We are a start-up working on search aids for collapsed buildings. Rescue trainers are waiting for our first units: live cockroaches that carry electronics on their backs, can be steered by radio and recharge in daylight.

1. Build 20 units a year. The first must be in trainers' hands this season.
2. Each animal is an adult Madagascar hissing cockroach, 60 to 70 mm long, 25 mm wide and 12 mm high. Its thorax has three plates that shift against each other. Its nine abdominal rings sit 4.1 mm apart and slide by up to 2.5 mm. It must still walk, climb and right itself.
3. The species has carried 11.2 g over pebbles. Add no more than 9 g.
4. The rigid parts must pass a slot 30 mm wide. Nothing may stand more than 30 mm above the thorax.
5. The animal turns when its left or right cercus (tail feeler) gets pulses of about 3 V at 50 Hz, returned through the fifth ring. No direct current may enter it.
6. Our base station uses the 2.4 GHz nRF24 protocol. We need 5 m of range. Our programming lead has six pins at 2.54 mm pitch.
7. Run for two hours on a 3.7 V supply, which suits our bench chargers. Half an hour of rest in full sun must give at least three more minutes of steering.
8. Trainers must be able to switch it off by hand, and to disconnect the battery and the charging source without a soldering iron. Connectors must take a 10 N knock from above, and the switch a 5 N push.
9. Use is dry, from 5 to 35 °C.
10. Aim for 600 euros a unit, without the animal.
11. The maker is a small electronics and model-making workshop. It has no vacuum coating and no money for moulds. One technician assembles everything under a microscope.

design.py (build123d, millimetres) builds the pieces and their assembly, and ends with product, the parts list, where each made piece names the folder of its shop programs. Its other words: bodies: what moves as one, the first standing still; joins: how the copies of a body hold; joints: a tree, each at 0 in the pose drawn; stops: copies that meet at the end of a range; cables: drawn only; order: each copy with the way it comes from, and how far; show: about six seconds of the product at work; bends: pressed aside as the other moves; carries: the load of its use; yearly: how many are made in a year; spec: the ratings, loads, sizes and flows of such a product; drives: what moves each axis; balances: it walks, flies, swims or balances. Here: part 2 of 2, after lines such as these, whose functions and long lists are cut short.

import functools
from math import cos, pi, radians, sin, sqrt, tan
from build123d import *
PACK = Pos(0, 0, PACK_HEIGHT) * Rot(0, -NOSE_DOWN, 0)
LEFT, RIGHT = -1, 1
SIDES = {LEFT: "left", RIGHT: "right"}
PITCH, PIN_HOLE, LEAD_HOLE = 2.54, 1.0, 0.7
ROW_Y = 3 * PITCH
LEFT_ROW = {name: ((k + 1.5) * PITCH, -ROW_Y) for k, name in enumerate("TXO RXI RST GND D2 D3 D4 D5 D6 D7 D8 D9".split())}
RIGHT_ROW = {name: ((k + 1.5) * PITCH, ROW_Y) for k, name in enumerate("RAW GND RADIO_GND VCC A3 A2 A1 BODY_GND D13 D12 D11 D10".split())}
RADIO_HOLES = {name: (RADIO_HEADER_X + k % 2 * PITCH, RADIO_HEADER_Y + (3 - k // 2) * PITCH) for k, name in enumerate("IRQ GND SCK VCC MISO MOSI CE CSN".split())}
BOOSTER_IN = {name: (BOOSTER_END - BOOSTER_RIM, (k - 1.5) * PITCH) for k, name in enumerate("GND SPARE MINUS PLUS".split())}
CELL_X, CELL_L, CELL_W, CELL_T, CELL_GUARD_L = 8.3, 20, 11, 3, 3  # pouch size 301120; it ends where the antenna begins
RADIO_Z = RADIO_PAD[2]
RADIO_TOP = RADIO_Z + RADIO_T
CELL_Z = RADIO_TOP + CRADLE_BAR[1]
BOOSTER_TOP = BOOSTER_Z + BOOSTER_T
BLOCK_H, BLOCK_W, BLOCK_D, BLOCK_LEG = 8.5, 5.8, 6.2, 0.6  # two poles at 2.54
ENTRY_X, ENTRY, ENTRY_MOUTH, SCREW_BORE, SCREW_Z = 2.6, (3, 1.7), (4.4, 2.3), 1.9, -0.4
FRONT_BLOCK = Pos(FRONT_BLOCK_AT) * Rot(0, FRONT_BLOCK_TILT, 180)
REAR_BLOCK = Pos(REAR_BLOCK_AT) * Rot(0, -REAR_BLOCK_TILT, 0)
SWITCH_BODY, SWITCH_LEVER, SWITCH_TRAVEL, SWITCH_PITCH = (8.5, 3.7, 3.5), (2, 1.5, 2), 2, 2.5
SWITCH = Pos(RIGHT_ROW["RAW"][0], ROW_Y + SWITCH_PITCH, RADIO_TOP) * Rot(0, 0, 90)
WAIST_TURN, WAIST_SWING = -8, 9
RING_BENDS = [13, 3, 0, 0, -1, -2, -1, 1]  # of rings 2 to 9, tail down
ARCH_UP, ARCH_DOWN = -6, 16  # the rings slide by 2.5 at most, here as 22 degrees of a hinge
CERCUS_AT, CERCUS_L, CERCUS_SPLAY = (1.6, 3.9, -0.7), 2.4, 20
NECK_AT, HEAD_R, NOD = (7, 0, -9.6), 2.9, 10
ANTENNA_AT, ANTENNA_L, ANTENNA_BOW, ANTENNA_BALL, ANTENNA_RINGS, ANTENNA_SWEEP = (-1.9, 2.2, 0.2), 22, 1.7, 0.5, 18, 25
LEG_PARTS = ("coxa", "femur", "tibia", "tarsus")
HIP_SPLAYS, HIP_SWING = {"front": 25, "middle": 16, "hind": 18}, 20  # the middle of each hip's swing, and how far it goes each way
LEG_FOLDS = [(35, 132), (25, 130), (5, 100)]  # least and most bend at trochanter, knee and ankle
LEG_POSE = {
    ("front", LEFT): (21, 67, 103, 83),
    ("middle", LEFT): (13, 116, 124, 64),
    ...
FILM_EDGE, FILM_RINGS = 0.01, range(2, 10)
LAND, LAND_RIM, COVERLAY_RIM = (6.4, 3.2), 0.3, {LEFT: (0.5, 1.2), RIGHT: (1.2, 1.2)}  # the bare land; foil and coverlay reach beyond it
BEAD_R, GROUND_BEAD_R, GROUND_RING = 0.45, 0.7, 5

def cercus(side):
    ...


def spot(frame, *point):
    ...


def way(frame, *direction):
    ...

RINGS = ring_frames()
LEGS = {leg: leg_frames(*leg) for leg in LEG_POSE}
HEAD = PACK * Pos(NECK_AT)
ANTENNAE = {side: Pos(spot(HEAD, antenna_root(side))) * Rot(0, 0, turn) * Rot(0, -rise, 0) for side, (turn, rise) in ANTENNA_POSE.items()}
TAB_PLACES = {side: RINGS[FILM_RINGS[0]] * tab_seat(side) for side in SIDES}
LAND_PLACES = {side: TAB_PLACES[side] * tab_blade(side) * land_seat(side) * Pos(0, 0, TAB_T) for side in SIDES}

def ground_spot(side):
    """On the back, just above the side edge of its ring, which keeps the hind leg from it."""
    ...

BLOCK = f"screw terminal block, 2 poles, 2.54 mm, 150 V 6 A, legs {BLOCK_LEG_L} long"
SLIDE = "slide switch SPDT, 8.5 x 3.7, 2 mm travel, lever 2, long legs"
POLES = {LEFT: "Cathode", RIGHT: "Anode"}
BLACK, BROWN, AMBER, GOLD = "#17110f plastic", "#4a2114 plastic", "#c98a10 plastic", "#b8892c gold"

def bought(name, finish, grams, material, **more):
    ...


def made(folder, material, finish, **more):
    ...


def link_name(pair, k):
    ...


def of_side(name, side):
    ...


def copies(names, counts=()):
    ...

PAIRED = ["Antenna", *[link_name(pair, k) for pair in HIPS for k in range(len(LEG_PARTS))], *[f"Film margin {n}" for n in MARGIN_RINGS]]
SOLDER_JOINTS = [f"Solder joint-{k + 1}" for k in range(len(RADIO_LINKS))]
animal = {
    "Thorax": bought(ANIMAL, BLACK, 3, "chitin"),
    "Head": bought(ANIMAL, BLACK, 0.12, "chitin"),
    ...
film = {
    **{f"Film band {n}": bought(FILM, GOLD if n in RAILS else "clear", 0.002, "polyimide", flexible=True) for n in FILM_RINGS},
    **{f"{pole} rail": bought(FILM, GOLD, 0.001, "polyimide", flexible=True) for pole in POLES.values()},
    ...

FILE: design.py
pieces = {
    **animal,
    **film,
    "Saddle": made("saddle", "resin", "clear"),  # ordered in the elastic grade, Shore 50A, which the shop lists as resin
    "Saddle tape": made("saddle_tape", "foam", "grey plastic"),  # double-sided adhesive tape
    "Controller board": made("controller_board", "FR4", "#1467b3 plastic"),
    "Radio pad": made("radio_pad", "acrylic", "black plastic"),
    "Radio board": made("radio_board", "FR4", "#15161a plastic"),
    "Cell cradle": made("cell_cradle", "resin", "clear"),
    "Booster board": made("booster_board", "FR4", "#1c8a6c plastic"),
    "Cathode tab": made("cathode_tab", "copper", "#c9ab8a gold", flexible=True),
    "Anode tab": made("anode_tab", "copper", "#c9ab8a gold", flexible=True),
    "Cathode coverlay": bought("polyimide adhesive tape 6 x 0.06", "#5e4410 plastic", 0.004, "polyimide", flexible=True),
    "Anode coverlay": bought("polyimide adhesive tape 6 x 0.06", AMBER, 0.004, "polyimide", flexible=True),
    "Solder joint": bought("solder wire SAC305", "tin", 0.005, "tin"),
    "Cell": bought("lithium polymer pouch cell 301120, 3.7 V 40 mAh, with protection circuit against overcharge, deep discharge and short", "aluminium", 1.1, "aluminium"),
    "Inductor": bought("shielded inductor 10 uH 1 A, 4 x 4 x 1.8", "#3c4048 plastic", 0.12, "ferrite"),
    "Resistor": bought("axial resistor 95k3 0.125 W", "#c8b08a paint", 0.06, "ceramic"),
    "Terminal block": bought(BLOCK, "#1a9be8 plastic", 0.25, "PA6"),
    "Front clamp": bought(BLOCK, "nickel", 0.12, "brass"),
    "Rear clamp": bought(BLOCK, "nickel", 0.12, "brass"),
    "Switch body": bought(SLIDE, "zinc steel", 0.24, "zinc steel"),
    "Switch lever": bought(SLIDE, "black plastic", 0.04, "pom"),
    "Inner wrap": bought("polyimide adhesive tape 10 x 0.06", "#b5740c plastic", 0.05, "polyimide", flexible=True),
    "Outer wrap": bought("polyimide adhesive tape 12 x 0.06", "#e0a010 clear plastic", 0.06, "polyimide", flexible=True),
    "Cell tape": bought("polyimide adhesive tape 10 x 0.06", "#8a7a18 plastic", 0.012, "polyimide", flexible=True),
    "Edge tape": bought("polyimide adhesive tape 2.3 x 0.06", "#7d7018 plastic", 0.005, "polyimide", flexible=True),
    "Cathode contact tape": bought("anisotropic conductive tape", AMBER, 0.001, "acrylic"),
    "Anode contact tape": bought("anisotropic conductive tape", AMBER, 0.001, "acrylic"),
    "Switch bed": bought("UV-curing resin", "clear", 0.09, "resin"),
    "Front block bed": bought("UV-curing resin", "clear", 0.03, "resin"),
    "Rear block bed": bought("UV-curing resin", "clear", 0.04, "resin"),
    "Relief bead": bought("UV-curing resin", "clear", 0.002, "resin"),
    "Left ground bead": bought("UV-curing resin", "clear", 0.001, "resin"),
    "Right ground bead": bought("UV-curing resin", "clear", 0.001, "resin"),
    "Cercus bead": bought("UV-curing resin", "clear", 0.001, "resin"),
}

# There is no motor, and the controller moves no joint: it pulses a cercus, and the animal turns by itself.
UP = Vector(0, 0, 1)
bodies, joints, drives = {"thorax": []}, [], []


def muscle_joint(name, on, moves, pair, frame, axis, travel, rated, speed):
    bodies[moves] = [pair[1]]
    joints.append({"name": name, "type": "hinge", "on": on, "moves": moves, "at": frame.position, "axis": axis, "range": travel})
    drives.append({"joint": name, "by": pair, "rated": rated, "peak": 2.5 * rated, "speed": speed})


muscle_joint("neck", "thorax", "head", ["Thorax-1", "Head-1"], HEAD, way(HEAD, 0, 1, 0), [-NOD, NOD], 0.001, 200)
for side, word in SIDES.items():
    muscle_joint(f"{word} scape", "head", f"{word} antenna", ["Head-1", of_side("Antenna", side)], ANTENNAE[side], UP, [-ANTENNA_SWEEP, ANTENNA_SWEEP], 0.00005, 400)
muscle_joint("waist", "thorax", "ring 1", ["Thorax-1", "Abdomen ring 1-1"], RINGS[1], way(RINGS[1], 0, 0, 1), [-WAIST_SWING - WAIST_TURN, WAIST_SWING - WAIST_TURN], 0.006, 60)
for n, bend in enumerate(RING_BENDS, 2):
    muscle_joint(f"arch {n}", f"ring {n - 1}", f"ring {n}", [f"Abdomen ring {n - 1}-1", f"Abdomen ring {n}-1"], RINGS[n], way(RINGS[n], 0, 1, 0), [ARCH_UP - bend, ARCH_DOWN - bend], 0.006, 60)
for (pair, side), frames in LEGS.items():
    leg = f"{SIDES[side]} {pair}"
    links = [of_side(link_name(pair, k), side) for k in range(len(LEG_PARTS))]
    splay, *bends = LEG_POSE[pair, side]
    muscle_joint(f"{leg} hip", "thorax", f"{leg} coxa", ["Thorax-1", links[0]], frames[0], UP * side, [HIP_SPLAYS[pair] + swing - splay for swing in (-HIP_SWING, HIP_SWING)], 0.003, 400)
    for k, (word, rated) in enumerate((("trochanter", 0.003), ("knee", 0.002), ("ankle", 0.001))):
        muscle_joint(f"{leg} {word}", f"{leg} {LEG_PARTS[k]}", f"{leg} {LEG_PARTS[k + 1]}", links[k:k + 2], frames[k + 1], way(frames[k], 0, 1, 0), [limit - bends[k] for limit in LEG_FOLDS[k]], rated, 450)

bodies["switch lever"] = ["Switch lever-1"]
joints.append({"name": "power", "type": "slide", "on": "thorax", "moves": "switch lever", "at": spot(PACK * SWITCH, 0, 0, SWITCH_BODY[2] / 2), "axis": way(PACK * SWITCH, 1, 0, 0), "range": [0, SWITCH_TRAVEL], "holds_by": ["Switch lever-1", "Switch body-1"]})
for n in FILM_RINGS:
    bodies[f"ring {n}"] += copies([name for name in film if name.endswith(f" {n}")], PAIRED)
bodies["ring 2"] += ["Edge tape-1", *[f"{pole} {part}-1" for pole in POLES.values() for part in ("rail", "contact tape", "tab", "coverlay")]]
bodies[f"ring {GROUND_RING}"] += ["Left ground bead-1", "Right ground bead-1"]
bodies["ring 9"] += ["Cercus bead-1", "Cercus bead-2"]


def lead(d, finish, *points):
    """A wire through points, each in the pack's frame or already placed; one that starts with a body's name moves with that body."""
    named = [p if isinstance(p, tuple) and isinstance(p[0], str) else ("thorax", p) for p in points]
    at = [p if isinstance(p, Vector) else spot(PACK, *p) for _, p in named]
    runs = [b - a for a, b in zip(at, at[1:])]
    ways = [along.normalized() for along in (runs[0], *[a / a.length**2 + b / b.length**2 for a, b in zip(runs, runs[1:])], runs[-1])]
    return {"d": d, "finish": finish, "through": [[body, p, along] for (body, _), p, along in zip(named, at, ways)]}


def entry(block, y, x=0.0):
    """From the mouth of a terminal block down into its clamp."""
    return [spot(PACK * block, ENTRY_X + x, y * PITCH / 2, z) for z in (BLOCK_D / 2 - 0.5, 0)]


def link(finish, d, hole, pad, *points):
    """Down from its solder joint through the radio's hole, and on to the controller's."""
    return lead(d, finish, (*RADIO_HOLES[hole], RADIO_TOP), (*RADIO_HOLES[hole], RADIO_Z - 0.1), *points, (*pad, d / 2))


def tab_wire(side):
    """From its solder joint on a land."""
    return [("ring 2", spot(LAND_PLACES[side], share * LAND[0], 0, rise * SILVER_D)) for share, rise in ((0.3, 0.5), (0.65, 2))]


def cercus_end(side):
    return [("ring 9", spot(RINGS[9] * cercus(side), 0, 0, CERCUS_L + out)) for out in (0.6, 0)]


def ground_end(side):
    """Down into its bead."""
    return [(f"ring {GROUND_RING}", spot(RINGS[GROUND_RING], ground_spot(side) + Vector(0, side * out, out))) for out in (0.8, 0)]


# Supply rails
#   film, 0.95 V, 18 mA: rails > contact tapes, 5 mm2 each > foil tabs > silver wires > rear block > booster
#   cell, 3.7 to 4.1 V, 3.5 mA in from the booster: booster > front block < cell's red and black leads
#   The booster holds 4.10 V, 4.19 at the worst, and its thermal switch stops it outside 0 to 42 C. The cell has its own protection circuit.
#   load, 3.7 V, 20 mA while the radio listens, 10.3 mA on average awake: front block > red lead > slide switch > controller RAW; back by the second black lead, and by a silver wire to the booster
#   Awake, the controller opens the receiver for 5 ms in every 20.
#   The controller reads the cell on A0. Under 3.5 V, or when told to, it sleeps and listens for 5 ms twice a second, on 0.3 mA.
#   So the cell charges with the switch on: 1.6 mAh, or about 9 minutes' use, in half an hour.
#   logic, 3.3 V, 150 mA at most, from the controller's regulator: controller, and radio by two links
#   The power leads are 26 AWG, stranded, and are bent once; the black ones turn at two diameters over the front block.
# Signals
#   radio: CE < D7 (blue), CSN < D8 (orange), SCK < D13, MOSI < D11, MISO > D12
#   stimulus, 3.3 V peak to peak, 50 Hz, through 1 kohm and 2.2 uF, so without DC: D9 > left cercus, D10 > right cercus
#   It comes back from the fifth ring to a ground hole on each side.
# The base station's switch ends the pulses, and the slide switch cuts the load.
# The silver wires are coated, and bared at their ends, which are doubled over in a terminal.
# An electrode's tip goes on through its bead into the animal; here it ends at the shell
POWER_D, LINK_D, SILVER_D = 0.95, 0.45, 0.2
RED, SILVER = "#d42a45 plastic", "silver"
cables = [
    lead(POWER_D, "black plastic", (CELL_X, 0.6, CELL_Z + CELL_T / 2), (6, 0.9, 7), (3.3, 1, 7), (0.3, 0.4, 6.9), (-1.7, -1.5, 7.9), (-1.5, -3.1, 10.4), (0.4, -3.2, 12.8), (5.1, -3.9, 16.8), (7.9, -4, 18.3), (10.3, -2.6, 18.9), (11.6, 0, 17.8), *entry(FRONT_BLOCK, 1, -0.55)),
    lead(POWER_D, RED, (CELL_X, 2.2, CELL_Z + CELL_T / 2), (6.4, 2.2, 7.3), (3.9, 1.9, 8.8), (1.6, 2.3, 12.5), (1.5, 3.3, 17.5), (4.2, 3.9, 21.1), (7.4, 4.3, 21.3), (9.7, 4.2, 19), *entry(FRONT_BLOCK, -1, 0.55)),
    lead(POWER_D, RED, *entry(FRONT_BLOCK, -1, -0.55)[::-1], (13.6, 3.5, 18.2), (16.1, 4.9, 19.9), (17.5, 7.9, 19.9), (17.4, 10.8, 18.1), (13.4, 11.3, 8), (9, 11, 3.3), (RIGHT_ROW["RAW"][0] + 0.25, ROW_Y + SWITCH_PITCH, 2)),
    lead(POWER_D, "black plastic", *entry(FRONT_BLOCK, 1, 0.55)[::-1], (9.9, 1.8, 17.5), (8.2, 4.2, 18.8), (6, 8.1, 16), (6.9, 9.4, 11), (7.8, 9.2, 7), (7.3, 8.9, 3.5), (*RIGHT_ROW["GND"], POWER_D / 2)),
    link("#f08a1e plastic", 0.9, "CSN", LEFT_ROW["D8"], (8.1, -4.3, 1.7), (11, -6.2, 1.1), (16, -7.3, 0.8), (21, -8.4, 0.9), (26, -8.3, 0.8)),
    link("#1c55b0 plastic", LINK_D, "CE", LEFT_ROW["D7"], (5.6, -4.2, 2.3), (8, -5.6, 2.5), (11, -5.6, 2.3), (20, -6, 2.3), (24.5, -6.4, 1.9)),
    link("black plastic", LINK_D, "GND", RIGHT_ROW["RADIO_GND"], (8, 6.4, 1.9)),
    link(RED, LINK_D, "VCC", RIGHT_ROW["VCC"], (8.2, 3.8, 2.5), (9.6, 5.9, 2.4), (11, 7.2, 1.5)),
    link("green plastic", LINK_D, "SCK", RIGHT_ROW["D13"], (6.2, 3.4, 2.1), (8, 5, 1.3), (10, 5.7, 1.4), (13, 6.6, 2.2), (21, 7, 1.7)),
    link("white plastic", LINK_D, "MOSI", RIGHT_ROW["D11"], (8.2, 1.2, 2.3), (8.5, 3.4, 2.4), (9.6, 4.7, 2.4), (14, 5.2, 2.4), (19, 5.3, 2.3), (25.5, 5.6, 2.1)),
    link("yellow plastic", LINK_D, "MISO", RIGHT_ROW["D12"], (6.1, 1.1, 2.1), (7.7, 3, 1.8), (9.4, 4.7, 1.8), (14, 5.9, 1.9), (23.5, 6.3, 1.8)),
    lead(SILVER_D, SILVER, (*LEFT_ROW["GND"], 0), (13, -7.7, 1.9), (18, -8.1, 2.3), (22.5, -8.4, 3), (25.5, -8.2, 6.2), (28.6, -7.3, 10.4), (28.6, -5.2, 11.7), (*BOOSTER_IN["GND"], BOOSTER_TOP)),
    lead(SILVER_D, SILVER, *tab_wire(LEFT), (29.5, -11, 1), (32.3, -9.7, 4.6), (34.5, -7.5, 3.5), (35, -5, 1), (36, -3, 2), (37.5, -2, 7), (38.5, -2, 13), (37.2, -1.5, 16.1), (34.6, 0.3, 17.8), *entry(REAR_BLOCK, -1)),
    lead(SILVER_D, SILVER, *tab_wire(RIGHT), (32.6, 13.2, 3.5), (38.5, 9, 10.5), (40.6, 6.3, 16.8), (38.1, 5, 18.3), (34.4, 4, 17.8), *entry(REAR_BLOCK, 1)),
    lead(SILVER_D, SILVER, (*LEFT_ROW["D9"], 0), (33.3, -7.7, 1), (36.5, -8, 1), (38.5, -9, -0.5), (39.5, -11, -3.5), ("ring 3", (41.5, -14.3, -7.5)), ("ring 4", (44, -17.5, -11.5)), ("ring 5", (48.5, -19, -15.3)), ("ring 7", (55.5, -18, -18.7)), ("ring 8", (60.5, -16.3, -21.6)), ("ring 9", (63.4, -12.8, -26)), *cercus_end(LEFT)),
    lead(SILVER_D, SILVER, (*RIGHT_ROW["D10"], 0), (32.2, 7, 2.5), (35, 6.6, 4.8), (39, 7, 3.5), ("ring 2", (42.5, 8, -1.5)), ("ring 4", (46, 9.5, -8.5)), ("ring 5", (51, 11, -15)), ("ring 7", (58, 10.5, -22.3)), ("ring 9", (63, 8, -27)), ("ring 9", (65.4, 3.2, -28.6)), *cercus_end(RIGHT)),
    lead(SILVER_D, SILVER, (*LEFT_ROW["GND"], 0), (13.5, -7.4, 1.7), (21, -8, 2), (25.5, -8.5, 2.5), (31.5, -9, 4), (36.5, -10, 3.5), (37.8, -12, -0.5), ("ring 2", (38.8, -14.5, -5.4)), ("ring 3", (40.5, -16.3, -9)), ("ring 4", (44.5, -17.2, -12.5)), ("ring 5", (50.5, -17, -15.5)), ("ring 6", (52.3, -16.5, -16.6)), *ground_end(LEFT)),
    lead(SILVER_D, SILVER, (*RIGHT_ROW["BODY_GND"], 0), (23, 8.4, 1.2), (27, 8.3, 1.5), (30, 6.3, 1.7), (34, 4.8, 0.8), (38, 5, -2), ("ring 2", (41.5, 7.3, -6.5)), ("ring 3", (44.5, 10, -11)), ("ring 5", (49, 11.3, -15.3)), *ground_end(RIGHT)),
]

ABOVE = way(PACK, 0, 0, 1)


def put(*names, along=ABOVE):
    return {"put": list(names), "from": along, "travel": 25}


def lead_out(side):
    """A tab gets its coverlay and its soldered wire on the bench, and is then pressed cold onto its rail."""
    pole, out = POLES[side], way(TAB_PLACES[side], -1, 0, 2)
    return [
        {"group": f"{pole} lead-out", "steps": [{"put": [f"{pole} tab-1"]}, put(f"{pole} coverlay-1", along=out)]},
        put(f"{pole} contact tape-1", along=out),
        put(f"@{pole} lead-out", along=out),
    ]


order = [
    {"put": copies(animal, PAIRED)},
    put("Saddle-1"),
    put("Saddle tape-1"),
    {"group": "stack", "steps": [
        {"put": ["Controller board-1"]},
        put("Radio pad-1", "Radio pad-2"),
        # The links are soldered to the open controller first, and stand up through the radio's holes as it is lowered.
        put("Radio board-1"),
        {"put": SOLDER_JOINTS, "in_place": "poured"},
        put("Switch body-1", "Switch lever-1"),
        {"put": ["Switch bed-1"], "in_place": "poured"},
        {"group": "cell", "steps": [{"put": ["Cell cradle-1"]}, put("Cell-1", along=way(PACK, -1, 0, 0)), put("Cell tape-1", along=-ABOVE)]},
        put("@cell"),
        {"group": "booster", "steps": [
            {"put": ["Booster board-1"]},
            put("Inductor-1", "Resistor-1"),
            put("Terminal block-1", "Front clamp-1", "Front clamp-2"),
            put("Terminal block-2", "Rear clamp-1", "Rear clamp-2"),
        ]},
        put("@booster"),
        {"put": ["Front block bed-1", "Rear block bed-1"], "in_place": "poured"},
        {"put": ["Relief bead-1", "Relief bead-2"], "in_place": "poured"},
        {"put": ["Inner wrap-1"], "in_place": "wound"},
        {"put": ["Outer wrap-1"], "in_place": "wound"},
    ]},
    put("@stack"),
    put(*copies(film, PAIRED), along=way(RINGS[5], 0, 0, 1)),
    *lead_out(LEFT),
    *lead_out(RIGHT),
    {"put": ["Edge tape-1"], "in_place": "wound"},
    {"put": ["Left ground bead-1", "Right ground bead-1", "Cercus bead-1", "Cercus bead-2"], "in_place": "poured"},
]

glued = [
    ("Saddle-1", "Thorax-1"), ("Saddle tape-1", "Saddle-1"), ("Controller board-1", "Saddle tape-1"),
    ("Inner wrap-1", "Controller board-1"), ("Outer wrap-1", "Inner wrap-1"),
    *[(f"Radio pad-{k}", board) for k in (1, 2) for board in ("Controller board-1", "Radio board-1")],
    *[("Cell cradle-1", other) for other in ("Radio board-1", "Cell-1", "Booster board-1")],
    ("Cell tape-1", "Cell-1"),
    *[("Switch bed-1", other) for other in ("Switch body-1", "Controller board-1", "Radio board-1")],
    *[(f"{end} block bed-1", other) for k, end in enumerate(("Front", "Rear"), 1) for other in (f"Terminal block-{k}", "Booster board-1")],
    *[(f"Relief bead-{k}", "Controller board-1") for k in (1, 2)],
    *[(f"Film band {n}-1", f"Abdomen ring {n}-1") for n in FILM_RINGS],
    *[("Edge tape-1", other) for other in ("Film band 2-1", "Cathode coverlay-1", "Anode coverlay-1")],
    *[(f"{pole} contact tape-1", f"{pole} {part}-1") for pole in POLES.values() for part in ("rail", "tab")],
    *[(f"{pole} coverlay-1", f"{pole} tab-1") for pole in POLES.values()],
    *[(f"{word} ground bead-1", f"Abdomen ring {GROUND_RING}-1") for word in ("Left", "Right")],
    *[(f"Cercus bead-{k}", "Abdomen ring 9-1") for k in (1, 2)],
]
soldered = [
    ("Switch body-1", "Controller board-1"),
    *[(name, "Radio board-1") for name in SOLDER_JOINTS],
    *[(name, "Booster board-1") for name in ("Inductor-1", "Resistor-1", "Front clamp-1", "Front clamp-2", "Rear clamp-1", "Rear clamp-2")],
]

TRIPODS = [[("front", LEFT), ("middle", RIGHT), ("hind", LEFT)], [("front", RIGHT), ("middle", LEFT), ("hind", RIGHT)]]
STEPS = {
    ("front", LEFT): [(13, 17, 1, -9), (6, 9, 3, -3), (4, 10, -1, 11)],
    ("middle", LEFT): [(-4, -20, -15, -21), (-2, -9, -5, -13), (-1, 2, 1, -33)],
    ("hind", LEFT): [(10, 14, 30, -9), (5, 8, 17, -4), (2, 14, 16, -10)],
    ("front", RIGHT): [(-14, -12, -3, 5), (-8, -6, 0, 7), (-11, -8, -6, 23)],
    ("middle", RIGHT): [(9, 7, 7, 21), (4, 5, 4, 10), (-1, 19, 6, -7)],
    ("hind", RIGHT): [(-8, -4, -19, -37), (-4, -1, -8, -17), (-8, 4, -10, -18)],
}
FEEL = 14


def stride(quarter, waist):
    move = {"waist": waist, "left scape": FEEL * sin(quarter * pi / 2), "right scape": FEEL * cos(quarter * pi / 2)}
    for k, tripod in enumerate(TRIPODS):
        for pair, side in tripod:
            end, down, up = STEPS[pair, side]
            angles = [(up, down)[k], end, (down, up)[k], (0, 0, 0, 0)][quarter]
            move.update({f"{SIDES[side]} {pair} {word}": angle for word, angle in zip(("hip", "trochanter", "knee", "ankle"), angles)})
    return {"move": move, "seconds": 0.25}


STRAIGHT, TURN_RIGHT, TURN_LEFT = -WAIST_TURN, WAIST_SWING - WAIST_TURN - 2, 0
arched = {f"arch {n}": -4 for n in FILM_RINGS}
show = [
    {"move": {"power": SWITCH_TRAVEL}, "seconds": 0.2},  # off
    {"move": {"power": 0}, "seconds": 0.2},  # on
    {"light": True, "seconds": 0.1},
    *[stride(quarter, waist) for waist in (STRAIGHT, TURN_RIGHT, STRAIGHT, TURN_LEFT) for quarter in range(4)],
    {"move": {**arched, "neck": NOD, "left scape": -ANTENNA_SWEEP, "right scape": ANTENNA_SWEEP}, "seconds": 0.9},
    {"move": {joint["name"]: 0 for joint in joints}, "seconds": 0.7},
]

product = {
    "name": "Rechargeable cyborg cockroach",
    "yearly": 20,
    "pieces": pieces,
    "bodies": bodies,
    "joins": [[*pair, "glue"] for pair in glued] + [[*pair, "solder"] for pair in soldered],
    "joints": joints,
    "drives": drives,
    "stops": [{"joint": "power", "at": at, "between": ["Switch lever-1", "Switch body-1"]} for at in (0, SWITCH_TRAVEL)],
    "bends": [[f"Film fold {n}-1", f"{name} {n + 1}-1"] for n in FILM_RINGS[:-1] for name in ("Film band", "Solar strip")],
    "balances": True,  # it walks
    "carries": [{"on": ["Saddle tape-1"], "newtons": 0.11}],  # 11.2 g, the most that the species carries over pebbles
    "cables": cables,
    "order": order,
    "show": show,
    "spec": {
        "grams": 15, "volts": 3.7, "watts": 0.038, "run_hours": 2,
        # A finger's knock on each block, and its push on the switch
        "loads": [*[{"on": f"Terminal block-{k}", "newtons": 10, "way": -ABOVE} for k in (1, 2)], {"joint": "power", "newtons": 5}],
    },
}
